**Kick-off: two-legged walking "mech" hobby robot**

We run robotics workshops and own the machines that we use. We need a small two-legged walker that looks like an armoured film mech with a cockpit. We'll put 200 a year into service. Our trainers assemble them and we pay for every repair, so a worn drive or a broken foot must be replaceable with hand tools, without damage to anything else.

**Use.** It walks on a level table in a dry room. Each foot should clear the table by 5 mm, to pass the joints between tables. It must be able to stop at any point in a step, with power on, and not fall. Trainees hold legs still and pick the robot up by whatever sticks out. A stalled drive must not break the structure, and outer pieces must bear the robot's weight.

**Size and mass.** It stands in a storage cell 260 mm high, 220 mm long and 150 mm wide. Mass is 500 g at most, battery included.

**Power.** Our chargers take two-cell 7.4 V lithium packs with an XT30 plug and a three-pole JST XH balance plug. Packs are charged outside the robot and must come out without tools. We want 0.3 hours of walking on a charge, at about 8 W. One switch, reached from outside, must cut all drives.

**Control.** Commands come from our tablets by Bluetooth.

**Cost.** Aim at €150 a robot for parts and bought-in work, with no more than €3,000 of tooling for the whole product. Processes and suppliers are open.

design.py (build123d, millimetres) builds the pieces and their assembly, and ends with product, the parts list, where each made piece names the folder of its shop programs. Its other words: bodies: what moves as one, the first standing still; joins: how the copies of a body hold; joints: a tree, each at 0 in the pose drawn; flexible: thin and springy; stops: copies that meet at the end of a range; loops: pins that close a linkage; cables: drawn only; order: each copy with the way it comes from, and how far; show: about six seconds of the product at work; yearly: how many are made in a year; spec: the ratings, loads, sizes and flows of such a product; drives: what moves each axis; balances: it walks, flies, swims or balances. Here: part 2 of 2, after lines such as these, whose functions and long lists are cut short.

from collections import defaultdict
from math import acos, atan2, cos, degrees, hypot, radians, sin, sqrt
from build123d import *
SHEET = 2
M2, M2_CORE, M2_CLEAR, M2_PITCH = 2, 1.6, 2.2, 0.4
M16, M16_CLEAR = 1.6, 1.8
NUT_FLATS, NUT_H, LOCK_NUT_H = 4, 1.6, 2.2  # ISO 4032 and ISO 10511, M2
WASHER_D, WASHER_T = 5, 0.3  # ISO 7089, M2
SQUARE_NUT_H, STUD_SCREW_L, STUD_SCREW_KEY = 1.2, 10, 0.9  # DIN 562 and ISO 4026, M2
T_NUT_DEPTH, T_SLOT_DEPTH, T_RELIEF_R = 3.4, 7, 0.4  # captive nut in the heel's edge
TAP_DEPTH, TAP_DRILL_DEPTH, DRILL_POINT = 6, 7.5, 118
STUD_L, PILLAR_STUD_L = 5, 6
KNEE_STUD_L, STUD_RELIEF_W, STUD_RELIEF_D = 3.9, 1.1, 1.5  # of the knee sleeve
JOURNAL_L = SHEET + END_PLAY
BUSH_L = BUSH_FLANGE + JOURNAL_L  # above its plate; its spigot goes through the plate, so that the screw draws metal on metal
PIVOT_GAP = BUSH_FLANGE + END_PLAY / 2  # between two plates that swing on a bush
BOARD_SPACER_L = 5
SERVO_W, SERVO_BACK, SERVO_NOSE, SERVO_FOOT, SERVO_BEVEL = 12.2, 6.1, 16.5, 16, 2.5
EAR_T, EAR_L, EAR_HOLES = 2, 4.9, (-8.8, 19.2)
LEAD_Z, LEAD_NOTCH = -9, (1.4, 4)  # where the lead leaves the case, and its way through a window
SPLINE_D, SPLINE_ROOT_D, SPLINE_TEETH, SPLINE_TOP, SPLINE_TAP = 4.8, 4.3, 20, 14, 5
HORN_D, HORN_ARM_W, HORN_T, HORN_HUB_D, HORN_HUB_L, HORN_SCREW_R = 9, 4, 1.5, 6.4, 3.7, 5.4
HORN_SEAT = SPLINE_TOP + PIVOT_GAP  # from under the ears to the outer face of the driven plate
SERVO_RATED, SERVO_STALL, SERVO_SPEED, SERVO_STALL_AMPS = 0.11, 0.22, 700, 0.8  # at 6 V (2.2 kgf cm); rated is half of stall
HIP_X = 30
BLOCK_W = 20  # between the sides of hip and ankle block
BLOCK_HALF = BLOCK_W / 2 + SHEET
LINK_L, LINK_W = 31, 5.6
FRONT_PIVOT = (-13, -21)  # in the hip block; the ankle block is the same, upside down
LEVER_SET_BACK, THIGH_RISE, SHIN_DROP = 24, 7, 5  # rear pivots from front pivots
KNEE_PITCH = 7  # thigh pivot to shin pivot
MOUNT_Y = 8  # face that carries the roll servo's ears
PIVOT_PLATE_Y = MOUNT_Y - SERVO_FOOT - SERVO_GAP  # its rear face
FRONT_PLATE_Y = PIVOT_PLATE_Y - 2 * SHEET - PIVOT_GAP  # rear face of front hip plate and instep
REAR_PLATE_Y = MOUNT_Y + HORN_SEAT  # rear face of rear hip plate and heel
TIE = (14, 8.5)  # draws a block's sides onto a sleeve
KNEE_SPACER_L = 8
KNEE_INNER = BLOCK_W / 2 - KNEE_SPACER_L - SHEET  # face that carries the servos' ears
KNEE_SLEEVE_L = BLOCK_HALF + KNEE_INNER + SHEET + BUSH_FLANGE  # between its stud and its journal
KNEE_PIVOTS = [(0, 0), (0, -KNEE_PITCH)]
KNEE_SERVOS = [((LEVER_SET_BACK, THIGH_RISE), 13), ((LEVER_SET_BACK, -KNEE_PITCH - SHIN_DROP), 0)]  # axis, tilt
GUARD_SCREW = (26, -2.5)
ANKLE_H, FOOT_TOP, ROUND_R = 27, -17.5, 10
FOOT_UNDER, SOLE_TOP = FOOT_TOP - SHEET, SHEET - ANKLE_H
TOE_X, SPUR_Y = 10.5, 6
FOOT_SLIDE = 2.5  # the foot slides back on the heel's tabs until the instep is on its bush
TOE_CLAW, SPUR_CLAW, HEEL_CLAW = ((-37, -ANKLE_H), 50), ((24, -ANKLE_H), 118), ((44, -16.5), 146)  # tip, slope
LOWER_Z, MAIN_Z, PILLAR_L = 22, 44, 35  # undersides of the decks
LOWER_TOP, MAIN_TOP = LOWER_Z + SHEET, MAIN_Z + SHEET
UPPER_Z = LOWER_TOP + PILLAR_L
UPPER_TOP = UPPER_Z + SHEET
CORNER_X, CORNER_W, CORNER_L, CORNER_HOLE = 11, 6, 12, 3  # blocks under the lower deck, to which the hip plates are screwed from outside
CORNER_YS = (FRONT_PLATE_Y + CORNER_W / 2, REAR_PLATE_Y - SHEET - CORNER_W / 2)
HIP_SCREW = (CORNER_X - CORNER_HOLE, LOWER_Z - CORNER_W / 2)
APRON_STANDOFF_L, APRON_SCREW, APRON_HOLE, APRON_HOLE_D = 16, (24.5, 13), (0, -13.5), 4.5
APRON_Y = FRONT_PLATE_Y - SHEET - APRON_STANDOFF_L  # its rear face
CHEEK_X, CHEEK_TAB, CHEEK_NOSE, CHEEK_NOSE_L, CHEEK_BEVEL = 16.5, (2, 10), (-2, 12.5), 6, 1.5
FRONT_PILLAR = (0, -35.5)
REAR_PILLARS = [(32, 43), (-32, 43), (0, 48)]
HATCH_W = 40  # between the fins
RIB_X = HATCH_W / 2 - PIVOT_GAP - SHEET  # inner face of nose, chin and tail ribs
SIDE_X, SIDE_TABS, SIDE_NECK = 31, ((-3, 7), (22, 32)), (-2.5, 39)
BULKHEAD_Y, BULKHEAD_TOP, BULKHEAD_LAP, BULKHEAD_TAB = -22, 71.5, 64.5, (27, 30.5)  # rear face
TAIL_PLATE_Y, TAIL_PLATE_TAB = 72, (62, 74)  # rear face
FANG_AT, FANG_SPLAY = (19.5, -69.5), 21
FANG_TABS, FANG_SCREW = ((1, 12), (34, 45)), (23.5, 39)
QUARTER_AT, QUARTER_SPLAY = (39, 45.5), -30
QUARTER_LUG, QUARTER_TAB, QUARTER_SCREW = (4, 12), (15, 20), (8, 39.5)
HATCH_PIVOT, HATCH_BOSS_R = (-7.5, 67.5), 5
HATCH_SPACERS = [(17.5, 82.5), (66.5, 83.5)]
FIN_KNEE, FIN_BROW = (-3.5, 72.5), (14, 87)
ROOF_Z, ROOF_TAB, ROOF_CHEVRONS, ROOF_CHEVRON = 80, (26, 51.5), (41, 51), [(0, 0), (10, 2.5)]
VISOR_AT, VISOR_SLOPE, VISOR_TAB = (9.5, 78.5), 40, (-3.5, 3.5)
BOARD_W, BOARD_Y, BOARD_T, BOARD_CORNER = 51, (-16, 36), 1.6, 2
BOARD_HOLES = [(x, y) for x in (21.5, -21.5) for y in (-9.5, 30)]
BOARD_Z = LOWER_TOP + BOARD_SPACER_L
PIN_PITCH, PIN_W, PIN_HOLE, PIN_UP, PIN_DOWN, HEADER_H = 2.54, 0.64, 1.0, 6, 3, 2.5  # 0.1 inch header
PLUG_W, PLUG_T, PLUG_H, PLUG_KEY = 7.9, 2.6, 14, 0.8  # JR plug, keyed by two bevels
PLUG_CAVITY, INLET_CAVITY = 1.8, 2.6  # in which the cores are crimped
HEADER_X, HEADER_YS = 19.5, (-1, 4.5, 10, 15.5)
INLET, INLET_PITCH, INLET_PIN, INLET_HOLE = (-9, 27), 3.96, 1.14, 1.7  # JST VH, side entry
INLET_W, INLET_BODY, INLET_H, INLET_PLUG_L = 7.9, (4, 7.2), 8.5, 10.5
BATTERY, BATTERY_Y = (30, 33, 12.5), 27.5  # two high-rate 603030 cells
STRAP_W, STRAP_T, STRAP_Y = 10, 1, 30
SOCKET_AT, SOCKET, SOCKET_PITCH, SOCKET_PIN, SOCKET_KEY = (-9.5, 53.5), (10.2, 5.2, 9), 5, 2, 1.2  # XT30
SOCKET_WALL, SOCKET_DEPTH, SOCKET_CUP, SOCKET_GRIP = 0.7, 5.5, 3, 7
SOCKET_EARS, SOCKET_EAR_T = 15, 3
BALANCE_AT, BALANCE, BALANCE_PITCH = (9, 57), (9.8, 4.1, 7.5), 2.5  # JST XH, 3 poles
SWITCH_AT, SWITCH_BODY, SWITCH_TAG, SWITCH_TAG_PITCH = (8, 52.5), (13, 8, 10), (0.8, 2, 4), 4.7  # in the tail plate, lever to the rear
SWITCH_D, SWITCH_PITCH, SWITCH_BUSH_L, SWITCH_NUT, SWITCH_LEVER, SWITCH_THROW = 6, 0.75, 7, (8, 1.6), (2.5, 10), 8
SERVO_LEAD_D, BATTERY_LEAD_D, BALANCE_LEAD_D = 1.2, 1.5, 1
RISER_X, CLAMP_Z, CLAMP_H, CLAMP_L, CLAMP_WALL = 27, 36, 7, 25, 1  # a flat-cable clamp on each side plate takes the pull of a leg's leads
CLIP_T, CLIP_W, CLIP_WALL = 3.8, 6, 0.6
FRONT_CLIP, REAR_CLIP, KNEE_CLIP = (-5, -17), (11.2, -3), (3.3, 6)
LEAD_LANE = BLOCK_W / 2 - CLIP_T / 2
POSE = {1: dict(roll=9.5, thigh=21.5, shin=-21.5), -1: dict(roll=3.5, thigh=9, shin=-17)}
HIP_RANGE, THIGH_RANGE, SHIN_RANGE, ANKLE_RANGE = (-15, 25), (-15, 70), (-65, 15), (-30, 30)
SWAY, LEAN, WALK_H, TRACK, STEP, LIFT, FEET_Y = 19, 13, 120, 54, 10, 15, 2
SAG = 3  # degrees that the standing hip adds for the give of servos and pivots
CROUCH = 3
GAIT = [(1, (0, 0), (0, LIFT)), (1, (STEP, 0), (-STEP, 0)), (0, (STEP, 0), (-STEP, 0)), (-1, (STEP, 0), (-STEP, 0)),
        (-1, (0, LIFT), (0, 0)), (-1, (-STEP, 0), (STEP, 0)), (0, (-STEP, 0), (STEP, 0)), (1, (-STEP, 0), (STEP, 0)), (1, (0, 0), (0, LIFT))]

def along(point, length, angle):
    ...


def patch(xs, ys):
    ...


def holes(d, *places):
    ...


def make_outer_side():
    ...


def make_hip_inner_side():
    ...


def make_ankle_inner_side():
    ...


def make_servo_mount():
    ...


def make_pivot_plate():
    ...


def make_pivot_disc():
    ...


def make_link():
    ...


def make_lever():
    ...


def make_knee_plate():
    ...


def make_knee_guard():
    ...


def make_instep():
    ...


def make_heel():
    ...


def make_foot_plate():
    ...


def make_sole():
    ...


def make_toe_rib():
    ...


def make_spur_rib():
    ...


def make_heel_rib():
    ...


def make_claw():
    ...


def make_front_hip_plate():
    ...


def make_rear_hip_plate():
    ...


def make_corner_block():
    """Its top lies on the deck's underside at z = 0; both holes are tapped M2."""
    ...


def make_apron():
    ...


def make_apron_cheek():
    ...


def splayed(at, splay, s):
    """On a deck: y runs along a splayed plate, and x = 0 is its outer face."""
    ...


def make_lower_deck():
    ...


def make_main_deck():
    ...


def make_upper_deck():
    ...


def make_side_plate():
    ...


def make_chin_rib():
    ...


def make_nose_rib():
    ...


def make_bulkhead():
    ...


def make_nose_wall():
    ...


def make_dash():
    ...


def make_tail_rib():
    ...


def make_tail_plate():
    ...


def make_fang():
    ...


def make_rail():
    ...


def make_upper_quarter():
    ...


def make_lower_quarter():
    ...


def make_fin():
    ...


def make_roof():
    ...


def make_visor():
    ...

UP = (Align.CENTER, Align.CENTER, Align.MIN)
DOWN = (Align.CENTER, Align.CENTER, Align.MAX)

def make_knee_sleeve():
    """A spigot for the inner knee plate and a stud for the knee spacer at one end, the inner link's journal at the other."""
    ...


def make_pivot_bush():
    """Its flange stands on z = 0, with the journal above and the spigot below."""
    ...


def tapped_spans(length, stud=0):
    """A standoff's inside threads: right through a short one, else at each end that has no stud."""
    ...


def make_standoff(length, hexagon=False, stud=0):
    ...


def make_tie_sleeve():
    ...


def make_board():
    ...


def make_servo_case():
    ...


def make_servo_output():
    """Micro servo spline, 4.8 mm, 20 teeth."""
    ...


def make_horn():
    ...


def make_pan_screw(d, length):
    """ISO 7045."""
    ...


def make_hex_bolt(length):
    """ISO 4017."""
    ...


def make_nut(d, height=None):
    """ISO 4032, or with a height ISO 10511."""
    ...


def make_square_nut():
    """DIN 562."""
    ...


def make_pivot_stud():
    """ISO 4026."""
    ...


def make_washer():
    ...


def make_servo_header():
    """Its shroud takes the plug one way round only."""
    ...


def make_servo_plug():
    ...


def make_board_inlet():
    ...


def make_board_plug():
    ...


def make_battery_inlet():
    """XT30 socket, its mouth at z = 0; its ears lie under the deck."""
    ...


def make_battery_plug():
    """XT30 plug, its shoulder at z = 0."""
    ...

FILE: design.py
def make_balance_plug():
    with BuildPart() as plug:
        Box(*BALANCE, align=UP)
        with GridLocations(BALANCE_PITCH, 0, 3, 1):
            Box(PLUG_CAVITY, PLUG_CAVITY, BALANCE[2] - 1, align=UP, mode=Mode.SUBTRACT)
    return plug.part


def make_switch():
    """Miniature toggle switch; its body bears on the plate at z = 0."""
    with BuildPart() as switch:
        Box(*SWITCH_BODY, align=DOWN)
        with Locations((0, 0, -SWITCH_BODY[2])), GridLocations(SWITCH_TAG_PITCH, 0, 2, 1):
            Box(*SWITCH_TAG, align=DOWN)
        Cylinder(SWITCH_D / 2, SWITCH_BUSH_L, align=UP)
        with Locations(Location((0, 0, SWITCH_BUSH_L - 1), (0, SWITCH_THROW, 0))):
            Cylinder(SWITCH_LEVER[0] / 2, SWITCH_LEVER[1], align=UP)
        fillet(switch.edges().filter_by(GeomType.CIRCLE).sort_by(Axis.Z)[-1], SWITCH_LEVER[0] / 3)
    return switch.part


def make_switch_nut():
    with BuildPart() as nut:
        with BuildSketch():
            RegularPolygon(SWITCH_NUT[0] / 2, 6, major_radius=False)
            holes(SWITCH_D, (0, 0))
        extrude(amount=SWITCH_NUT[1])
    return nut.part


def make_lead_clip():
    """For two flat leads, which run along z."""
    with BuildPart() as clip:
        with BuildSketch():
            Rectangle(CLIP_T, CLIP_W)
            Rectangle(CLIP_T - 2 * CLIP_WALL, CLIP_W - 2 * CLIP_WALL, mode=Mode.SUBTRACT)
        extrude(amount=CLIP_W / 2, both=True)
    return clip.part


def make_lead_clamp():
    """Stuck on at x = 0."""
    middle = SIDE_X - RISER_X
    with BuildPart() as clamp:
        with BuildSketch():
            patch((0, middle + SERVO_LEAD_D / 2 + CLAMP_WALL), (-CLAMP_L / 2, CLAMP_L / 2))
            with Locations((middle, 0)):
                Rectangle(SERVO_LEAD_D, CLAMP_L - 4 * CLAMP_WALL, mode=Mode.SUBTRACT)
        extrude(amount=CLAMP_H)
    return clamp.part


def make_battery():
    with BuildPart() as battery:
        Box(*BATTERY, align=UP)
        fillet(battery.edges().filter_by(Axis.Y), 2)
    return battery.part


def make_strap():
    wide, high = BATTERY[0], BATTERY[2] + SHEET
    with BuildPart() as strap:
        with BuildSketch(Plane.XZ):
            RectangleRounded(wide + 2 * STRAP_T, high + 2 * STRAP_T, STRAP_T)
            Rectangle(wide, high, mode=Mode.SUBTRACT)
        extrude(amount=STRAP_W / 2, both=True)
    return strap.part


SIDES = {1: "left", -1: "right"}
X, Y, Z = Vector(1, 0, 0), Vector(0, 1, 0), Vector(0, 0, 1)


def swing(angle):
    """From a link's upper pivot to its lower one."""
    return Pos(0, LINK_L * sin(radians(angle)), -LINK_L * cos(radians(angle)))


def leg_frames(torso, s):
    pose = POSE[s]
    hip = torso * Pos(s * HIP_X, 0, 0) * Rot(0, -s * pose["roll"], 0)
    knee = hip * Pos(0, *FRONT_PIVOT) * swing(pose["thigh"])
    ankle = knee * Pos(0, -FRONT_PIVOT[0], FRONT_PIVOT[1] - KNEE_PITCH) * swing(pose["shin"]) * Rot(0, 180, 0)
    return hip, knee, ankle


def standing_torso():
    """The torso leans until both soles are on the floor."""
    left, right = (leg_frames(Location(), s)[2].position for s in SIDES)
    lean = Rot(0, degrees(atan2(left.Z - right.Z, left.X - right.X)), 0)
    return Pos(0, 0, ANKLE_H - (lean * Pos(left)).position.Z) * lean


TORSO = standing_torso()


def spot(frame, *point):
    return (frame * Pos(*point)).position


def way(frame, direction):
    return spot(frame, direction) - frame.position


def standing_ankle_roll(s):
    return POSE[s]["roll"] + s * degrees(atan2(way(TORSO, X).Z, way(TORSO, X).X))


def upright(x, s=1):
    """A plate that stands fore and aft, from x to x + SHEET on side s."""
    return Location(Plane((min(s * x, s * (x + SHEET)), 0, 0), Y, X))


def across(y):
    """A plate that stands across, its rear face at y."""
    return Location(Plane.XZ.offset(-y))


def axial(point, direction, x_dir=None):
    """A round piece whose own z points along direction."""
    return Location(Plane(point, x_dir or (Y if abs(direction.X) > 0.5 else X), direction))


# ================================================================ copies, in the order in which they go together
PLACES, BODIES, JOINS, ORDER = defaultdict(list), {"torso": []}, [], []
JOINTS, LOOPS, DRIVES, CABLES = [], [], [], []


class Bench:
    """Puts copies of one body together in one frame, and notes each step."""

    def __init__(self, body, frame, steps=None):
        self.body, self.frame, self.steps = body, frame, [] if steps is None else steps

    def copy(self, piece, place, body=None):
        PLACES[piece].append(self.frame * place)
        name = f"{piece}-{len(PLACES[piece])}"
        BODIES.setdefault(body or self.body, []).append(name)
        return name

    def step(self, names, side, travel):
        self.steps.append({"put": names, "from": way(self.frame, side), "travel": travel} if self.steps else {"put": names})

    def put(self, piece, place, side=Z, travel=15, body=None):
        name = self.copy(piece, place, body)
        self.step([name], side, travel)
        return name

    def fit(self, piece, point, side, travel=12, body=None, x_dir=None):
        """A screw, nut, washer, bush or spacer, which comes along its own axis."""
        return self.put(piece, axial(point, side, x_dir), side, travel, body)

    def aside(self, body=None, frame=None):
        return Bench(body or self.body, frame or self.frame)

    def take(self, name, group, side=Z, travel=30):
        self.steps.append({"group": name, "steps": group.steps})
        self.step(["@" + name], side, travel)


def hinge(name, on, moves, frame, point, axis, limits, now):
    JOINTS.append({"name": name, "type": "hinge", "on": on, "moves": moves, "at": spot(frame, point), "axis": way(frame, axis),
                   "range": [round(limit - now, 1) for limit in limits]})


def drive(joint, servo):
    DRIVES.append({"joint": joint, "by": servo, "rated": SERVO_RATED, "peak": SERVO_STALL, "speed": SERVO_SPEED})


def mount_servo(bench, point, shaft, nose, plates, driven, horn_way):
    """A servo through its window, with two screws and nuts through its ears."""
    servo = [bench.copy("Servo case", axial(point, shaft, nose)), bench.copy("Servo output", axial(point, shaft, horn_way), driven)]
    bench.step(servo, shaft, 25)
    for x in EAR_HOLES:
        bench.fit("Screw M2x8" if plates == 2 else "Screw M2x6", point + nose * x + shaft * EAR_T, shaft)
        bench.fit("Nut", point + nose * x - shaft * plates * SHEET, -shaft, 4, x_dir=nose.cross(shaft))
    return servo


def mount_horn(bench, point, shaft, horn_way):
    """A horn on the outer face of a plate, with a screw and nut through each arm."""
    bench.fit("Horn", point, shaft, x_dir=horn_way)
    for s in (1, -1):
        arm = point + horn_way * s * HORN_SCREW_R
        bench.fit("Screw M1.6x5", arm + shaft * HORN_T, shaft)
        bench.fit("Horn nut", arm - shaft * SHEET, -shaft, x_dir=horn_way.cross(shaft))


def cement(*pairs):
    JOINS.extend([*pair, "glue"] for pair in pairs)


def seat_bush(bench, plate, point, side):
    cement((bench.fit("Pivot bush", point, side), plate))


def stick_clip(bench, plate, s, place):
    cement((bench.put("Lead clip", Pos(s * LEAD_LANE, *place), -X * s), plate))  # by its adhesive back


def hang_block(block, s, inner_side, rise):
    """The inner side of a hip or ankle block goes onto its lever; s is the block's outer side in its own frame."""
    out, lever_pivot = X * s, Vector(0, FRONT_PIVOT[0] + LEVER_SET_BACK, FRONT_PIVOT[1] + rise)
    inner = block.aside()
    plate = inner.put(inner_side, upright(BLOCK_W / 2, -s))
    for pivot in (lever_pivot, Vector(0, *FRONT_PIVOT)):
        seat_bush(inner, plate, pivot - out * BLOCK_HALF, -out)
    inner.fit("Bolt M2x8", lever_pivot - out * BLOCK_W / 2, out, x_dir=Z)
    block.take(block.body + " inner side", inner, out)
    block.fit("Lock nut", lever_pivot - out * (BLOCK_HALF + BUSH_L), -out)


def close_block(block, s, clips, driven, horn_way):
    """Servo, pivot plate and outer side of a hip or ankle block."""
    out = X * s
    mount = block.aside()
    for k in (1, 0):
        mount.put("Servo mount", across(MOUNT_Y - k * SHEET), Y)
    servo = mount_servo(mount, Y * MOUNT_Y, Y, -Z, 2, driven, horn_way)
    block.take(block.body + " servo", mount, out)
    pivot, plate_front = block.aside(), PIVOT_PLATE_Y - SHEET
    plate, disc = pivot.put("Pivot plate", across(PIVOT_PLATE_Y)), pivot.put("Pivot disc", across(plate_front), -Y)
    cement((plate, disc), (pivot.fit("Square nut", Y * plate_front, Y), disc))
    seat_bush(pivot, disc, Y * (plate_front - SHEET), -Y)
    block.take(block.body + " pivot", pivot, out)
    outer = block.aside()
    plate = outer.put("Outer side", upright(BLOCK_W / 2, s))
    seat_bush(outer, plate, Vector(s * BLOCK_HALF, *FRONT_PIVOT), out)
    for place in clips:
        stick_clip(outer, plate, s, place)
    block.take(block.body + " outer side", outer, out)
    block.put("Tie sleeve", axial(Vector(-s * BLOCK_W / 2, *TIE), out), Z)
    block.fit("Screw M2x30", Vector(s * BLOCK_HALF, *TIE), out, 35)
    block.fit("Lock nut", Vector(-s * BLOCK_HALF, *TIE), -out)
    return servo


def lock_roll_pivot(bench, point, body):
    """The stud is screwed into its square nut from the front, and a key holds it while the lock nut goes on."""
    bench.fit("Pivot stud", point + Y * (PIVOT_PLATE_Y - STUD_SCREW_L), -Y, 20, body)
    bench.fit("Lock nut", point + Y * (FRONT_PLATE_Y + PIVOT_GAP - BUSH_L), -Y, 20, body)


def build_foot(foot, s):
    """Sole, ribs, foot plate, instep and claws, cemented into one."""
    sole = foot.put("Sole", Pos(0, 0, -ANKLE_H))
    spur = foot.put("Spur rib", across(SPUR_Y + SHEET / 2))
    toes = [foot.put("Toe rib", upright(k * TOE_X - SHEET / 2)) for k in (1, -1)]
    plate = foot.put("Foot plate", Pos(0, 0, FOOT_UNDER))
    heel_rib = foot.put("Heel rib", upright(-SHEET / 2))
    instep = foot.put("Instep", across(FRONT_PLATE_Y) if s > 0 else axial(Y * (FRONT_PLATE_Y - SHEET), Y, -X))
    cement(*((rib, deck) for rib in (spur, *toes) for deck in (sole, plate)), (heel_rib, plate), (instep, plate))
    seats = [(toe, Pos(k * TOE_X, *TOE_CLAW[0]) * Rot(TOE_CLAW[1], 0, 0)) for toe, k in zip(toes, (1, -1))]
    seats += [(spur, Pos(k * SPUR_CLAW[0][0], SPUR_Y, SPUR_CLAW[0][1]) * Rot(0, 0, k * 90) * Rot(180 - SPUR_CLAW[1], 0, 0)) for k in (1, -1)]
    seats.append((heel_rib, Pos(0, *HEEL_CLAW[0]) * Rot(0, 0, 180) * Rot(180 - HEEL_CLAW[1], 0, 0)))
    for rib, place in seats:
        cement((foot.put("Claw", place, way(place, Z)), rib))


def build_leg(s):
    side, pose, out = SIDES[s], POSE[s], X * s
    hip, knee, ankle = leg_frames(TORSO, s)
    foot = Pos(ankle.position)
    hip_body, knee_body, ankle_body, foot_body = (f"{side} {part}" for part in ("hip", "knee", "ankle", "foot"))
    leg = Bench(knee_body, knee)
    # from each servo's axis along its lever
    lever_angles = (pose["thigh"] + 90, pose["shin"] - 90)
    lever_ways = [Vector(0, *along((0, 0), 1, angle)) for angle in lever_angles]

    inner_plate = leg.put("Knee plate", upright(KNEE_INNER, s))
    servos = {}
    for limb, (axis, tilt), lever_way in zip(("thigh", "shin"), KNEE_SERVOS, lever_ways):
        nose = Vector(0, *along((0, 0), 1, 180 + tilt))
        servos[limb] = mount_servo(leg, Vector(s * KNEE_INNER, *axis), -out, nose, 1, f"{side} {limb} lever", lever_way)
    for point in KNEE_PIVOTS:
        cement((leg.fit("Knee sleeve", Vector(s * (KNEE_INNER + SHEET), *point), -out), inner_plate))
        leg.fit("Knee spacer", Vector(s * (KNEE_INNER + SHEET), *point), out, 20)
    leg.fit("Knee spacer", Vector(s * (KNEE_INNER + SHEET), *GUARD_SCREW), out, 20)
    leg.fit("Screw M2x5", Vector(s * KNEE_INNER, *GUARD_SCREW), -out, 25)
    outer = leg.aside()
    plate = outer.put("Knee plate", upright(BLOCK_W / 2, s))
    for point in KNEE_PIVOTS:
        seat_bush(outer, plate, Vector(s * BLOCK_HALF, *point), out)
    stick_clip(outer, plate, s, KNEE_CLIP)
    leg.take(f"{side} outer knee plate", outer, out)
    leg.put("Knee guard", upright(BLOCK_HALF, s), out)
    leg.fit("Screw M2x8", Vector(s * (BLOCK_HALF + SHEET), *GUARD_SCREW), out)

    lever_face = HORN_SEAT - KNEE_INNER
    for limb, (axis, _), angle, lever_way in zip(servos, KNEE_SERVOS, lever_angles, lever_ways):
        lever = leg.aside(f"{side} {limb} lever")
        lever.put("Lever", upright(lever_face - SHEET, -s) * Location(axis, angle))
        mount_horn(lever, Vector(-s * lever_face, *axis), -out, lever_way)
        leg.take(lever.body, lever, -out, 10)
        leg.fit("Screw M2x6", Vector(-s * (lever_face + HORN_T), *axis), -out, body=lever.body)

    ankle_roll = standing_ankle_roll(s)
    blocks = [(hip_body, hip, s, "Hip inner side", THIGH_RISE, (FRONT_CLIP, REAR_CLIP), "torso", way(Rot(0, s * pose["roll"], 0), X)),
              (ankle_body, ankle, -s, "Ankle inner side", SHIN_DROP, (FRONT_CLIP,), foot_body, way(Rot(0, s * ankle_roll, 0), X))]
    for limb, knee_pivot, (servo_axis, _), limits, block in zip(("thigh", "shin"), KNEE_PIVOTS, KNEE_SERVOS, (THIGH_RANGE, SHIN_RANGE), blocks):
        body, frame, k, inner_side, rise, *rest = block
        at_block = Bench(body, frame, leg.steps)
        top = Vector(0, *knee_pivot) if limb == "shin" else spot(swing(pose[limb]).inverse(), 0, 0, 0)
        links = [f"{side} {limb} {where} link" for where in ("outer", "inner")]
        link_place, screw_x = Location((top.Y, top.Z), pose[limb] - 90), BLOCK_HALF + BUSH_L
        hang_block(at_block, k, inner_side, rise)
        leg.put("Link", upright(BLOCK_HALF + PIVOT_GAP, -s) * link_place, -out, body=links[1])
        leg.fit("Screw M2x5", Vector(-s * screw_x, *knee_pivot), -out)
        at_block.fit("Block standoff", Vector(-k * BLOCK_W / 2, *FRONT_PIVOT), X * k)
        at_block.fit("Screw M2x8", Vector(-k * screw_x, *FRONT_PIVOT), -X * k)
        servos[body] = close_block(at_block, k, *rest)
        leg.put("Link", upright(BLOCK_HALF + PIVOT_GAP, s) * link_place, out, body=links[0])
        at_block.fit("Screw M2x8", Vector(k * screw_x, *FRONT_PIVOT), X * k)
        leg.fit("Screw M2x8", Vector(s * screw_x, *knee_pivot), out)

        # the parallelogram: the lever carries the block below it, and each front link closes a loop
        lever, rear, axis = f"{side} {limb} lever", Vector(0, *servo_axis), way(knee, X)
        upper, lower = (hip_body, knee_body) if limb == "thigh" else (knee_body, ankle_body)
        fall = swing(pose[limb]).position
        rear_top = rear - fall if limb == "thigh" else rear
        names = (f"{side} thigh pivot", f"{side} thigh") if limb == "thigh" else (f"{side} shin", f"{side} shin pivot")
        if limb == "thigh":
            hinge(f"{side} hip", "torso", hip_body, hip, Y * MOUNT_Y, -Y * s, HIP_RANGE, pose["roll"])
            JOINTS[-1]["after"] = {f"{SIDES[-s]} hip": -HIP_RANGE[0] - POSE[-s]["roll"]}  # a leg swings in as the other swings out
        hinge(names[0], upper, lever, knee, rear_top - out * (lever_face - SHEET / 2), X, limits, pose[limb])
        hinge(names[1], lever, lower, knee, rear_top + fall - out * (lever_face - SHEET / 2), -X, limits, pose[limb])
        for link, j in zip(links, (1, -1)):
            plane = out * j * (BLOCK_HALF + PIVOT_GAP + SHEET / 2)
            hinge(link, upper, link, knee, top + plane, X, limits, pose[limb])
            LOOPS.append({"between": [link, lower], "at": spot(knee, top + fall + plane), "axis": axis})
        drive(f"{side} {limb}", servos[limb])
    hinge(f"{side} ankle", ankle_body, foot_body, foot, Y * MOUNT_Y, Y * s, ANKLE_RANGE, ankle_roll)
    drive(f"{side} hip", servos[hip_body])
    drive(f"{side} ankle", servos[ankle_body])

    at_foot = Bench(foot_body, foot, leg.steps)
    heel = at_foot.aside()
    plate = heel.put("Heel", across(REAR_PLATE_Y))
    mount_horn(heel, Y * REAR_PLATE_Y, Y, X)
    cement((heel.put("Nut", axial(Vector(0, REAR_PLATE_Y - SHEET / 2, FOOT_TOP + T_NUT_DEPTH), Z, Y), Y), plate))
    at_foot.take(f"{side} heel", heel, Y, 15)
    at_foot.fit("Screw M2x6", Y * (REAR_PLATE_Y + HORN_T), Y)
    claws = at_foot.aside()
    build_foot(claws, s)
    leg.steps += [{"group": foot_body, "steps": claws.steps}, {"put": ["@" + foot_body], "path": [-Y * FOOT_SLIDE, -Z * 40]}]
    at_foot.fit("Screw M2x8", Vector(0, REAR_PLATE_Y - SHEET / 2, FOOT_UNDER), -Z, 20)
    lock_roll_pivot(at_foot, Vector(), ankle_body)
    return leg


def build_pelvis(torso):
    torso.put("Rear hip plate", across(REAR_PLATE_Y))
    for s in SIDES:
        mount_horn(torso, Vector(s * HIP_X, REAR_PLATE_Y, 0), Y, X)
    for s, side in SIDES.items():
        torso.take(f"{side} leg", build_leg(s), -Y, 90)
        torso.fit("Screw M2x6", Vector(s * HIP_X, REAR_PLATE_Y + HORN_T, 0), Y)
    front = torso.aside()
    front.put("Front hip plate", across(FRONT_PLATE_Y))
    for s in SIDES:
        front.fit("Apron standoff", Vector(s * APRON_SCREW[0], FRONT_PLATE_Y - SHEET, APRON_SCREW[1]), -Y)
        front.fit("Screw M2x6", Vector(s * APRON_SCREW[0], FRONT_PLATE_Y, APRON_SCREW[1]), Y)
    torso.take("front hip plate", front, -Y, 15)
    for s, side in SIDES.items():
        lock_roll_pivot(torso, X * s * HIP_X, f"{side} hip")


def build_apron(torso):
    for s in SIDES:
        torso.put("Apron cheek", upright(CHEEK_X, s), -Y, 25)
    torso.put("Apron", across(APRON_Y), -Y)
    for s in SIDES:
        screw_with_washer(torso, Vector(s * APRON_SCREW[0], APRON_Y - SHEET, APRON_SCREW[1]), -Y)


def screw_with_washer(bench, point, side):
    bench.fit("Washer", point, side)
    bench.fit("Screw M2x6", point + side * WASHER_T, side)


def build_electrics(torso):
    board = torso.aside()
    card = board.put("Board", Pos(0, 0, BOARD_Z))
    top = BOARD_Z + BOARD_T
    places = [Pos(s * HEADER_X, y, top) * Rot(0, 0, 90 - 90 * s) for s in SIDES for y in HEADER_YS]  # pulse inboard, ground outboard
    headers = [board.put("Servo header", place) for place in places]
    inlet = board.put("Board inlet", Pos(*INLET, top))
    JOINS.extend([part, card, "solder"] for part in (*headers, inlet))
    torso.take("board", board, Z, 40)
    for point in BOARD_HOLES:
        torso.fit("Screw M2x4", Vector(*point, top), Z)
    for header, place in zip(headers, places):
        JOINS.append([torso.put("Servo plug", place * Pos(0, 0, HEADER_H)), header, "press"])  # spring contacts, pulled off by hand
    return inlet


def splayed_pair(bench, s, at, splay, outer, inner, screw, outer_side):
    """Two plates that go through the main deck from above and below, and are screwed to each other under it."""
    line = Bench(bench.body, bench.frame * splayed(at, splay, s), bench.steps)
    line.put(outer, upright(-SHEET, s), outer_side)
    line.put(inner, upright(-2 * SHEET, s), -outer_side)
    screw_with_washer(line, Vector(0, *screw), X * s)
    line.fit("Nut", Vector(-2 * s * SHEET, *screw), -X * s, 5)


def build_lower_deck(torso):
    """With its uprights cemented in. Four screws that are reached from outside hold pelvis and legs to it."""
    lower = torso.aside()
    deck = lower.put("Lower deck", Pos(0, 0, LOWER_Z))
    for s in SIDES:
        for y in CORNER_YS:
            lower.put("Corner block", Pos(s * CORNER_X, y, LOWER_Z) * Rot(0, 0, 90 - 90 * s), -Z)
            lower.fit("Screw M2x6", Vector(s * (CORNER_X + CORNER_HOLE), y, LOWER_TOP), Z)
    for point in (FRONT_PILLAR, *REAR_PILLARS):
        lower.fit("Pillar", Vector(*point, LOWER_TOP), Z)
        lower.fit("Nut", Vector(*point, LOWER_Z), -Z)
    for point in BOARD_HOLES:
        lower.fit("Board spacer", Vector(*point, LOWER_TOP), Z)
        lower.fit("Screw M2x4", Vector(*point, LOWER_Z), -Z)
    plates = [lower.put(piece, upright(x, s)) for piece, x in (("Side plate", SIDE_X), ("Chin rib", RIB_X)) for s in SIDES]
    cement(*((plate, deck) for plate in plates))
    torso.take("lower deck", lower)
    for s in SIDES:
        for y, side in ((FRONT_PLATE_Y - SHEET, -Y), (REAR_PLATE_Y, Y)):
            screw_with_washer(torso, Vector(s * HIP_SCREW[0], y, HIP_SCREW[1]), side)
    return plates


def build_main_deck(torso, uprights):
    """Bulkhead, nose, deck and the uprights under it are cemented into one frame, which bears the open hatch."""
    main = torso.aside()
    deck = main.put("Main deck", Pos(0, 0, MAIN_Z))
    for s in SIDES:
        splayed_pair(main, s, FANG_AT, FANG_SPLAY, "Fang", "Rail", FANG_SCREW, -Z)
        splayed_pair(main, s, QUARTER_AT, QUARTER_SPLAY, "Upper quarter", "Lower quarter", QUARTER_SCREW, Z)
    bulkhead = main.put("Bulkhead", across(BULKHEAD_Y), Z, 25)
    wall = main.put("Nose wall", across(BULKHEAD_Y + SHEET), Z, 30)
    nose = main.aside()
    dash = nose.put("Dash", Pos(0, 0, UPPER_Z))
    for s in SIDES:
        rib = nose.put("Nose rib", upright(RIB_X, s), X * s)
        seat_bush(nose, rib, Vector(s * (RIB_X + SHEET), *HATCH_PIVOT), X * s)
        cement((rib, dash), (rib, deck), (rib, bulkhead))
    main.take("nose", nose)
    cement((bulkhead, deck), (wall, deck), (wall, bulkhead), *((plate, deck) for plate in uprights))
    torso.take("main deck", main, Z, 80)
    return bulkhead


def build_upper_deck(torso, board_inlet):
    """With the tail, the switch and the battery. The board's plug hangs on the leads of socket and switch, and goes in from behind."""
    tail = torso.aside()
    plate = tail.put("Tail plate", across(TAIL_PLATE_Y))
    tail.put("Switch", axial(Vector(SWITCH_AT[0], TAIL_PLATE_Y - SHEET, SWITCH_AT[1]), Y), -Y, 25)
    tail.fit("Switch nut", Vector(SWITCH_AT[0], TAIL_PLATE_Y, SWITCH_AT[1]), Y, 20)
    cement(*((tail.put("Tail rib", upright(RIB_X, s), X * s), plate) for s in SIDES))
    upper = torso.aside()
    deck = upper.put("Upper deck", Pos(0, 0, UPPER_Z))
    inlet = upper.put("Battery inlet", Pos(*SOCKET_AT, UPPER_TOP), -Z)
    for s in SIDES:
        upper.fit("Screw M2x5", Vector(SOCKET_AT[0] + s * SOCKET_EARS / 2, SOCKET_AT[1], UPPER_TOP), Z)
    upper.take("tail", tail, Y)
    torso.take("upper deck", upper)
    for point in (FRONT_PILLAR, *REAR_PILLARS):
        screw_with_washer(torso, Vector(*point, UPPER_TOP), Z)
    plug = torso.fit("Board plug", Vector(INLET[0], INLET[1] + INLET_BODY[1], BOARD_Z + BOARD_T + INLET_H / 2), Y, 35)
    JOINS.append([plug, board_inlet, "press"])  # spring contacts and a latch

    battery = torso.put("Battery", Pos(0, BATTERY_Y, UPPER_TOP), Z, 25)
    strap = torso.copy("Strap", Pos(0, STRAP_Y, UPPER_Z + (BATTERY[2] + SHEET) / 2))
    torso.steps.append({"put": [strap], "in_place": "threaded"})
    JOINS.extend([strap, part, "tie"] for part in (battery, deck))  # closed by its hooks and loops
    JOINS.append([torso.put("Battery plug", Pos(*SOCKET_AT, UPPER_TOP), Z, 25), inlet, "press"])  # spring contacts, pulled off by hand
    JOINS.append([torso.put("Balance plug", axial(Vector(*BALANCE_AT, UPPER_TOP + BALANCE[1] / 2), Y), Z, 25), deck, "rests"])  # on the end of its lead


def build_torso(torso):
    plates = build_lower_deck(torso)
    build_apron(torso)
    board_inlet = build_electrics(torso)
    for s, plate in zip(SIDES, plates):
        place = Pos(s * SIDE_X, sum(HEADER_YS) / len(HEADER_YS), CLAMP_Z) * Rot(0, 0, 90 + 90 * s)
        cement((torso.put("Lead clamp", place, Z, 35), plate))  # by its adhesive back
    bulkhead = build_main_deck(torso, plates)
    build_upper_deck(torso, board_inlet)
    return bulkhead


def hatch_opening():
    """The hatch swings over its centre until the fins' front edges lie on the bulkhead."""
    (y0, z0), (y1, z1), (y2, z2) = ((y - HATCH_PIVOT[0], z - HATCH_PIVOT[1]) for y, z in (FIN_KNEE, FIN_BROW, (BULKHEAD_Y, BULKHEAD_TOP)))
    slope = atan2(z1 - z0, y1 - y0)
    offset = z0 * cos(slope) - y0 * sin(slope)
    return round(degrees(atan2(z2, y2) - slope - atan2(offset, sqrt(y2**2 + z2**2 - offset**2))), 1)

def build_hatch(torso):
    hatch = torso.aside("hatch")
    fin = hatch.put("Fin", upright(HATCH_W / 2, -1))
    hatch.put("Roof", Pos(0, 0, ROOF_Z), X)
    hatch.put("Visor", Pos(0, *VISOR_AT) * Rot(VISOR_SLOPE, 0, 0) * Pos(0, 0, -SHEET / 2), X)
    for point in HATCH_SPACERS:
        hatch.fit("Hatch spacer", Vector(-HATCH_W / 2, *point), X)
        screw_with_washer(hatch, Vector(-HATCH_W / 2 - SHEET, *point), -X)
        hatch.fit("Hatch stud spacer", Vector(0, *point), X, x_dir=Z)
    in_place = Bench("hatch", torso.frame, torso.steps)
    torso.steps.append({"group": "hatch", "steps": hatch.steps})
    for s, name in ((-1, "@hatch"), (1, in_place.copy("Fin", upright(HATCH_W / 2)))):  # each fin is lowered beside its bush and pushed onto it
        torso.steps.append({"put": [name], "path": [way(TORSO, X * s * 2 * SHEET), way(TORSO, Z * 50)]})
    for point in HATCH_SPACERS:
        screw_with_washer(in_place, Vector(HATCH_W / 2 + SHEET, *point), X)
    for s in SIDES:
        torso.fit("Screw M2x8", Vector(s * (RIB_X + SHEET + BUSH_L), *HATCH_PIVOT), X * s)
        torso.fit("Lock nut", Vector(s * RIB_X, *HATCH_PIVOT), -X * s, 8)
    hinge("hatch", "torso", "hatch", TORSO, Vector(0, *HATCH_PIVOT), X, (0, hatch_opening()), 0)
    JOINTS[-1]["holds_by"] = "hand"  # its weight keeps it shut, or open past centre
    return fin


def run(body, frame, s, *points):
    """Points and headings of a lead on one body; x is outward."""
    return [[body, spot(frame, s * x, y, z), way(frame, Vector(s * u, v, w).normalized())] for (x, y, z), (u, v, w) in points]


def lay_servo_leads(s):
    """Between two clips a lead bows out, longer than the joint ever draws it."""
    hip, knee, ankle = leg_frames(TORSO, s)
    hip_body, knee_body, ankle_body = (f"{SIDES[s]} {part}" for part in ("hip", "knee", "ankle"))
    up, down, outlet_y, knee_x = (0, 0, 1), (0, 0, -1), MOUNT_Y + LEAD_Z, KNEE_INNER - LEAD_Z
    inner_lane, outer_lane = LEAD_LANE - SERVO_LEAD_D / 2, LEAD_LANE + SERVO_LEAD_D / 2

    def outlet(axis, tilt):
        return (knee_x, *along(axis, SERVO_BACK, tilt)), (0, *along((0, 0), 1, tilt))

    def clip(place, heading=up, x=LEAD_LANE):
        return [((x, place[0], place[1] + k * heading[2] * CLIP_W / 2), heading) for k in (-1, 1)]

    def up_the_back(x):
        return run(hip_body, hip, s, *clip(REAR_CLIP, x=x), ((x, REAR_CLIP[0], TIE[1]), up), ((x - 2, 6, 16.5), (-1, 0, 1)))

    leads = [
        run(ankle_body, ankle, -s, ((0, outlet_y, SERVO_BACK), up), ((LEAD_LANE / 2, outlet_y - 1, 10.5), (1, -0.4, 0)), ((LEAD_LANE, outlet_y - 2, SERVO_BACK), down),
            *clip(FRONT_CLIP, down), ((0, -3, -29), (-0.2, 0.2, -1)))
        + run(knee_body, knee, s, ((LEAD_LANE - 1, KNEE_CLIP[0], -13), up), *clip(KNEE_CLIP), ((0, 1, 20), (0, -0.3, 1)))
        + run(hip_body, hip, s, *clip(FRONT_CLIP), ((LEAD_LANE, FRONT_CLIP[0], SERVO_BACK), up), ((LEAD_LANE - 1, -8.5, 15.5), (-1, 0, 0.8))),
        run(hip_body, hip, s, ((0, outlet_y, SERVO_BACK), up), ((2, 0, 15), (-0.2, 0.4, 1))),
        run(knee_body, knee, s, outlet(*KNEE_SERVOS[0]), ((knee_x - 0.5, 34.5, 13), (0, 0.3, 1)), ((7, 35, 25), (0, -0.6, 1)))
        + run(hip_body, hip, s, ((outer_lane, 14, -17), (0, -0.7, 1))) + up_the_back(outer_lane),
        run(knee_body, knee, s, outlet(*KNEE_SERVOS[1]), ((knee_x - 2, 37, -4), up), ((5, 38, 14), up), ((4, 37, 27), (0, -0.6, 1)))
        + run(hip_body, hip, s, ((inner_lane - 0.3, 16, -15), (0.2, -0.9, 1))) + up_the_back(inner_lane),
    ]
    plug_top = BOARD_Z + BOARD_T + HEADER_H + PLUG_H
    for lead, y in zip(leads, HEADER_YS):
        loop = (RISER_X - HEADER_X) / 2
        lead += run("torso", TORSO, s, ((RISER_X, y, LOWER_TOP), up), ((RISER_X, y, CLAMP_Z), up), ((RISER_X, y, plug_top), up),
                    ((HEADER_X + loop, y, plug_top + loop), (-1, 0, 0)),
                    ((HEADER_X, y, plug_top), down), ((HEADER_X, y, plug_top - PLUG_H + PIN_UP), down))
        CABLES.append({"d": SERVO_LEAD_D, "finish": "black rubber", "through": lead})


def lay_battery_leads():
    """From the pack to its two plugs; from the socket to the board, the live core by way of the switch."""
    up, down, ahead, back, right = (0, 0, 1), (0, 0, -1), (0, -1, 0), (0, 1, 0), (-1, 0, 0)
    rear, plug_end, plug_z = BATTERY_Y + BATTERY[1] / 2, INLET[1] + INLET_BODY[1] + INLET_PLUG_L, BOARD_Z + BOARD_T + INLET_H / 2
    socket_y, grip_top, cup_z = SOCKET_AT[1], UPPER_TOP + SOCKET_GRIP, UPPER_TOP - SOCKET[2] - SOCKET_CUP
    tag_y, tag_z = TAIL_PLATE_Y - SHEET - SWITCH_BODY[2] - SWITCH_TAG[2], SWITCH_AT[1]
    pins, tags = ({s: at[0] + s * pitch / 2 for s in SIDES} for at, pitch in ((SOCKET_AT, SOCKET_PITCH), (SWITCH_AT, SWITCH_TAG_PITCH)))

    def wire(finish, *points, d=BATTERY_LEAD_D):
        CABLES.append({"d": d, "finish": finish, "through": run("torso", TORSO, 1, *points)})

    def into_board_plug(s):
        x = INLET[0] + s * INLET_PITCH / 2
        return ((x, plug_end, plug_z), ahead), ((x, plug_end - INLET_PLUG_L + PIN_UP, plug_z), ahead)

    for s, finish in ((1, "red rubber"), (-1, "black rubber")):
        wire(finish, ((5 + s, rear, grip_top + 2), back), ((-2, socket_y + s - 2, grip_top + 6.5 - s), (-1, 0.3, 0)), ((pins[s], socket_y, grip_top), down),
             ((pins[s], socket_y, UPPER_TOP - SOCKET_WALL), down))
    for k, finish in ((1, "red rubber"), (0, "white rubber"), (-1, "black rubber")):
        x, z = BALANCE_AT[0] + k * BALANCE_PITCH, UPPER_TOP + BALANCE[1] / 2
        wire(finish, ((x, rear, z + 4), back), ((x, BALANCE_AT[1], z), back), ((x, BALANCE_AT[1] + BALANCE[2] - 1, z), back), d=BALANCE_LEAD_D)
    wire("black rubber", ((pins[-1], socket_y, cup_z), down), ((pins[-1], socket_y, plug_z + 8), down), *into_board_plug(-1))
    wire("red rubber", ((pins[1], socket_y, cup_z), down), ((-1, socket_y, 41), (1, -0.2, 0)), ((tags[-1], 51, 47.5), up), ((tags[-1], tag_y, tag_z), back))
    wire("red rubber", ((tags[1], tag_y, tag_z), ahead), ((tags[1], 51, 47), down), ((tags[1] - 1, 52, 41), (-0.3, 0.2, -1)), ((0, 53.5, plug_z), right), *into_board_plug(1))


def stance(toward, *feet, track=TRACK, height=WALK_H):
    """The servos' angles for a frame of the gait, with both soles level."""
    torso = Pos(toward * (SWAY + (track - TRACK) / 2), 0, height) * Rot(0, toward * LEAN, 0)
    on_one_foot = any(lift for _, lift in feet)
    move = {}
    for (s, side), (y, lift) in zip(SIDES.items(), feet):
        ankle = spot(torso.inverse(), s * track / 2, FEET_Y + y, ANKLE_H + lift) - X * s * HIP_X
        drop = hypot(ankle.X, ankle.Z) + 2 * FRONT_PIVOT[1] - KNEE_PITCH
        roll, sag = degrees(atan2(s * ankle.X, -ankle.Z)), SAG if on_one_foot and s == toward else 0
        slant, bend = degrees(atan2(ankle.Y, drop)), degrees(acos(hypot(ankle.Y, drop) / (2 * LINK_L)))
        angles = {"hip": roll + sag - POSE[s]["roll"], "ankle": roll - s * toward * LEAN - standing_ankle_roll(s),
                  "thigh": slant + bend - POSE[s]["thigh"], "shin": slant - bend - POSE[s]["shin"]}
        move |= {f"{side} {joint}": round(angle, 1) for joint, angle in angles.items()}
    return move


def walk():
    left, right = (leg_frames(TORSO, s)[2].position for s in SIDES)
    wide = stance(1, (0, 0), (right.Y - left.Y, 0), track=left.X - right.X, height=WALK_H - CROUCH)
    return [wide, *(stance(*frame) for frame in GAIT), wide, dict.fromkeys(wide, 0)]


def copies(piece, shape):
    return [place * shape for place in PLACES[piece]]


robot = Bench("torso", TORSO, ORDER)
build_pelvis(robot)
hatch_stop = build_torso(robot)
hatch_fin = build_hatch(robot)
for leg_side in SIDES:
    lay_servo_leads(leg_side)
lay_battery_leads()

if __name__ == "__main__":
    assembly = Compound(children=[
        *copies("Outer side", make_outer_side()),  # Outer side
        *copies("Hip inner side", make_hip_inner_side()),  # Hip inner side
        *copies("Ankle inner side", make_ankle_inner_side()),  # Ankle inner side
        *copies("Servo mount", make_servo_mount()),  # Servo mount
        *copies("Pivot plate", make_pivot_plate()),  # Pivot plate
        *copies("Pivot disc", make_pivot_disc()),  # Pivot disc
        *copies("Link", make_link()),  # Link
        *copies("Lever", make_lever()),  # Lever
        *copies("Knee plate", make_knee_plate()),  # Knee plate
        *copies("Knee guard", make_knee_guard()),  # Knee guard
        *copies("Instep", make_instep()),  # Instep
        *copies("Heel", make_heel()),  # Heel
        *copies("Foot plate", make_foot_plate()),  # Foot plate
        *copies("Sole", make_sole()),  # Sole
        *copies("Toe rib", make_toe_rib()),  # Toe rib
        *copies("Spur rib", make_spur_rib()),  # Spur rib
        *copies("Heel rib", make_heel_rib()),  # Heel rib
        *copies("Claw", make_claw()),  # Claw
        *copies("Front hip plate", make_front_hip_plate()),  # Front hip plate
        *copies("Rear hip plate", make_rear_hip_plate()),  # Rear hip plate
        *copies("Apron", make_apron()),  # Apron
        *copies("Apron cheek", make_apron_cheek()),  # Apron cheek
        *copies("Lower deck", make_lower_deck()),  # Lower deck
        *copies("Main deck", make_main_deck()),  # Main deck
        *copies("Upper deck", make_upper_deck()),  # Upper deck
        *copies("Side plate", make_side_plate()),  # Side plate
        *copies("Chin rib", make_chin_rib()),  # Chin rib
        *copies("Nose rib", make_nose_rib()),  # Nose rib
        *copies("Bulkhead", make_bulkhead()),  # Bulkhead
        *copies("Dash", make_dash()),  # Dash
        *copies("Tail rib", make_tail_rib()),  # Tail rib
        *copies("Fang", make_fang()),  # Fang
        *copies("Rail", make_rail()),  # Rail
        *copies("Upper quarter", make_upper_quarter()),  # Upper quarter
        *copies("Lower quarter", make_lower_quarter()),  # Lower quarter
        *copies("Fin", make_fin()),  # Fin
        *copies("Roof", make_roof()),  # Roof
        *copies("Visor", make_visor()),  # Visor
        *copies("Nose wall", make_nose_wall()),  # Nose wall
        *copies("Tail plate", make_tail_plate()),  # Tail plate
        *copies("Corner block", make_corner_block()),  # Corner block
        *copies("Block standoff", make_standoff(BLOCK_W)),  # Block standoff
        *copies("Apron standoff", make_standoff(APRON_STANDOFF_L)),  # Apron standoff
        *copies("Hatch spacer", make_standoff(HATCH_W / 2, hexagon=True)),  # Hatch spacer
        *copies("Hatch stud spacer", make_standoff(HATCH_W / 2, hexagon=True, stud=STUD_L)),  # Hatch stud spacer
        *copies("Knee spacer", make_standoff(KNEE_SPACER_L)),  # Knee spacer
        *copies("Knee sleeve", make_knee_sleeve()),  # Knee sleeve
        *copies("Tie sleeve", make_tie_sleeve()),  # Tie sleeve
        *copies("Board spacer", make_standoff(BOARD_SPACER_L)),  # Board spacer
        *copies("Pillar", make_standoff(PILLAR_L, hexagon=True, stud=PILLAR_STUD_L)),  # Pillar
        *copies("Pivot bush", make_pivot_bush()),  # Pivot bush
        *copies("Board", make_board()),  # Board
        *copies("Servo case", make_servo_case()),  # Servo case
        *copies("Servo output", make_servo_output()),  # Servo output
        *copies("Horn", make_horn()),  # Horn
        *copies("Servo header", make_servo_header()),  # Servo header
        *copies("Servo plug", make_servo_plug()),  # Servo plug
        *copies("Battery inlet", make_battery_inlet()),  # Battery inlet
        *copies("Battery plug", make_battery_plug()),  # Battery plug
        *copies("Balance plug", make_balance_plug()),  # Balance plug
        *copies("Board inlet", make_board_inlet()),  # Board inlet
        *copies("Board plug", make_board_plug()),  # Board plug
        *copies("Switch", make_switch()),  # Switch
        *copies("Switch nut", make_switch_nut()),  # Switch nut
        *copies("Lead clip", make_lead_clip()),  # Lead clip
        *copies("Lead clamp", make_lead_clamp()),  # Lead clamp
        *copies("Battery", make_battery()),  # Battery
        *copies("Strap", make_strap()),  # Strap
        *copies("Nut", make_nut(M2)),  # Nut
        *copies("Horn nut", make_nut(M16)),  # Horn nut
        *copies("Washer", make_washer()),  # Washer
        *copies("Lock nut", make_nut(M2, LOCK_NUT_H)),  # Lock nut
        *copies("Screw M1.6x5", make_pan_screw(M16, 5)),  # Screw M1.6x5
        *copies("Screw M2x4", make_pan_screw(M2, 4)),  # Screw M2x4
        *copies("Screw M2x5", make_pan_screw(M2, 5)),  # Screw M2x5
        *copies("Screw M2x6", make_pan_screw(M2, 6)),  # Screw M2x6
        *copies("Screw M2x8", make_pan_screw(M2, 8)),  # Screw M2x8
        *copies("Screw M2x30", make_pan_screw(M2, 30)),  # Screw M2x30
        *copies("Bolt M2x8", make_hex_bolt(8)),  # Bolt M2x8
        *copies("Square nut", make_square_nut()),  # Square nut
        *copies("Pivot stud", make_pivot_stud()),  # Pivot stud
    ])

WHITE, RED, BLUE, BLACK = "white plastic", "#d4101c plastic", "#0a62c8 plastic", "black plastic"
RED_ANODISED, BLUE_ANODISED = "#9c1c28 anodised aluminium", "#1c4c9c anodised aluminium"
SERVO = "micro servo, 9 g class, FS90MG type, 4.8 to 6 V, 0.22 N m and 0.8 A stalled at 6 V, metal gears, with potentiometer and three-core lead"
PLATES = {
    WHITE: ["Instep", "Apron cheek", "Nose rib", "Tail rib", "Fang", "Fin"],
    RED: ["Knee guard", "Heel", "Toe rib", "Spur rib", "Heel rib", "Front hip plate", "Rear hip plate", "Side plate", "Dash", "Rail", "Upper quarter",
          "Lower quarter", "Roof", "Visor", "Nose wall"],
    BLUE: ["Outer side", "Hip inner side", "Ankle inner side", "Knee plate", "Bulkhead"],
    BLACK: ["Servo mount", "Pivot plate", "Pivot disc", "Link", "Lever", "Foot plate", "Sole", "Claw", "Apron", "Lower deck", "Main deck", "Upper deck", "Chin rib",
            "Tail plate"],
}


def made(name, material, finish):
    return {"folder": name.lower().replace(" ", "_"), "material": material, "finish": finish}


def thread(male, z0, z1, x=0, d=M2, pitch=M2_PITCH):
    return {"male": male, "d": d, "pitch": pitch, "from": [x, 0, z0], "to": [x, 0, z1]}


def standoff(length, finish, shape="round", stud=0):
    threads = [thread(False, *span) for span in tapped_spans(length, stud)] + [thread(True, 0, -stud)] * bool(stud)
    return {"bought": f"{shape} standoff M2 x {length:g}, {'male' if stud else 'female'}-female, anodised aluminium", "finish": finish,
            "material": "aluminium 6061-T6", "threads": threads}


product = {
    "name": "Bipedal mech hobby robot",
    "yearly": 200,
    "pieces": {
        **{name: made(name, "acrylic", finish) for finish, names in PLATES.items() for name in names},
        "Knee sleeve": {**made("Knee sleeve", "aluminium 6061-T6", RED_ANODISED),
                        "threads": [thread(True, -STUD_RELIEF_W, -KNEE_STUD_L), thread(False, KNEE_SLEEVE_L + JOURNAL_L, KNEE_SLEEVE_L + JOURNAL_L - TAP_DEPTH)]},
        "Corner block": made("Corner block", "aluminium 6061-T6", "aluminium"),
        "Pivot bush": made("Pivot bush", "brass C360", "brass"),
        "Board": made("Board", "FR4", "black plastic"),
        "Block standoff": standoff(BLOCK_W, RED_ANODISED),
        "Apron standoff": standoff(APRON_STANDOFF_L, RED_ANODISED),
        "Knee spacer": standoff(KNEE_SPACER_L, RED_ANODISED),
        "Board spacer": standoff(BOARD_SPACER_L, RED_ANODISED),
        "Hatch spacer": standoff(HATCH_W / 2, BLUE_ANODISED, "hexagon"),
        "Hatch stud spacer": standoff(HATCH_W / 2, BLUE_ANODISED, "hexagon", STUD_L),
        "Pillar": standoff(PILLAR_L, BLUE_ANODISED, "hexagon", PILLAR_STUD_L),
        "Tie sleeve": {"bought": "plain spacer 4 x 2.2 x 20, anodised aluminium", "finish": RED_ANODISED, "material": "aluminium 6061-T6"},
        "Servo case": {"bought": SERVO, "finish": BLACK, "material": "ABS", "grams": 12.4},
        "Servo output": {"bought": SERVO, "finish": "brass", "material": "brass C360", "grams": 1,
                         "threads": [thread(False, SPLINE_TOP, SPLINE_TOP - SPLINE_TAP)]},
        "Horn": {"bought": "two-arm horn for micro servos, 20 teeth", "finish": BLUE_ANODISED, "material": "aluminium 6061-T6", "grams": 0.6},
        "Servo header": {"bought": "shrouded and keyed pin header 1 x 3 for JR plugs, 2.54 mm, 3 A", "finish": BLACK, "material": "PBT-GF30", "grams": 0.4},
        "Servo plug": {"bought": "JR servo plug, 3 poles, 3 A", "finish": BLACK, "material": "PA6", "grams": 0.4},
        "Board inlet": {"bought": "JST VH header, 2 poles, side entry, 10 A", "finish": WHITE, "material": "PA6", "grams": 0.6},
        "Board plug": {"bought": "JST VH plug, 2 poles, 10 A", "finish": WHITE, "material": "PA6", "grams": 0.7},
        "Battery inlet": {"bought": "XT30 panel socket with two tapped ears, 2 poles, 15 A", "finish": "yellow plastic", "material": "PA6", "grams": 1.5,
                          "threads": [thread(False, -SHEET, -SHEET - SOCKET_EAR_T, s * SOCKET_EARS / 2) for s in SIDES]},
        "Battery plug": {"bought": "XT30 plug, 2 poles, 15 A", "finish": "yellow plastic", "material": "PA6", "grams": 1},
        "Balance plug": {"bought": "JST XH balance plug, 3 poles, 3 A", "finish": WHITE, "material": "PA6", "grams": 0.3},
        "Battery": {"bought": "LiPo battery pack 2S 7.4 V 350 mAh 20C with balance lead, and a protection circuit with its thermistor inside",
                    "finish": "dark grey plastic", "grams": 23},
        "Switch": {"bought": "miniature toggle switch, on-off, 6 A, bush M6 x 0.75", "finish": "chrome", "material": "brass C360", "grams": 4,
                   "threads": [thread(True, 0, SWITCH_BUSH_L, d=SWITCH_D, pitch=SWITCH_PITCH)]},
        "Switch nut": {"bought": "panel nut M6 x 0.75, 8 across flats", "finish": "chrome", "material": "brass C360",
                       "threads": [thread(False, 0, SWITCH_NUT[1], d=SWITCH_D, pitch=SWITCH_PITCH)]},
        "Lead clamp": {"bought": "self-adhesive flat-cable clamp, 25 mm", "finish": BLACK, "material": "PA6", "grams": 0.8},
        "Lead clip": {"bought": "self-adhesive cable clip, 6 mm", "finish": BLACK, "material": "PA6", "grams": 0.1},
        "Strap": {"bought": "hook-and-loop strap 10 x 1", "finish": "black fabric", "material": "fabric", "flexible": True, "grams": 0.6},
        # Screws are bought with a nylon locking patch, and drawn to 0.05 N m; the two in the heels' T-slots to 0.015 (10 MPa on the acrylic)
        "Nut": {"bought": "ISO4032 M2"},
        "Horn nut": {"bought": "ISO4032 M1.6"},
        "Lock nut": {"bought": "ISO10511 M2"},
        "Square nut": {"bought": "square nut DIN 562, M2", "finish": "zinc steel", "material": "cold-heading steel C10C", "threads": [thread(False, 0, SQUARE_NUT_H)]},
        "Washer": {"bought": "ISO7089 M2"},
        "Screw M1.6x5": {"bought": "ISO7045 M1.6x5"},
        **{f"Screw M2x{length}": {"bought": f"ISO7045 M2x{length}"} for length in (4, 5, 6, 8)},
        "Screw M2x30": {"bought": "pan head screw DIN 7985, M2 x 30", "finish": "zinc steel", "material": "cold-heading steel C10C", "grams": 0.8,
                        "threads": [thread(True, 0, -30)]},
        "Bolt M2x8": {"bought": "ISO4017 M2x8"},
        "Pivot stud": {"bought": f"ISO4026 M2x{STUD_SCREW_L}"},
    },
    "bodies": BODIES,
    "joins": JOINS,
    "joints": JOINTS,
    "loops": LOOPS,
    "stops": [{"joint": "hatch", "at": 0, "between": [hatch_fin, "Upper deck-1"]}, {"joint": "hatch", "at": hatch_opening(), "between": [hatch_fin, hatch_stop]}],
    "drives": DRIVES,
    "balances": True,
    # Rails: 7.4 V, 5.8 A at most, from the two-cell pack (350 mAh, 7 A) through its XT30 plug, the switch and the 6 A fuse on the board;
    #   6 V, 3.2 A at most for each leg from its own 5 A step-down converter; 3.3 V, 20 mA from a linear regulator for controller and radio.
    # Each servo holds its own motor, driver and potentiometer, and draws 0.8 A stalled. Its three-core flat lead brings 6 V through a 1 A resettable
    #   fuse of its own, ground and its pulse from a keyed header: J11 to J14 left ankle, hip, thigh, shin; J15 to J18 the same on the right.
    # The controller reads each servo's current, and a transistor in the servo's 6 V line cuts it off when it stays stalled.
    # The toggle switch in the tail cuts all drives. Commands and servo trims come by Bluetooth. There are no brakes, fans or other sensors.
    # The controller stops the walk at 7 V. The pack is charged outside the robot, through its XT30 and balance plugs.
    "cables": CABLES,
    "order": ORDER,
    "show": [{"move": move, "seconds": 0.55} for move in walk()],
    "spec": {"grams": 410, "volts": 7.4, "watts": 8, "run_hours": 0.3,
             "loads": [{"joint": axis["joint"], "newton_metres": SERVO_STALL} for axis in DRIVES]},
}
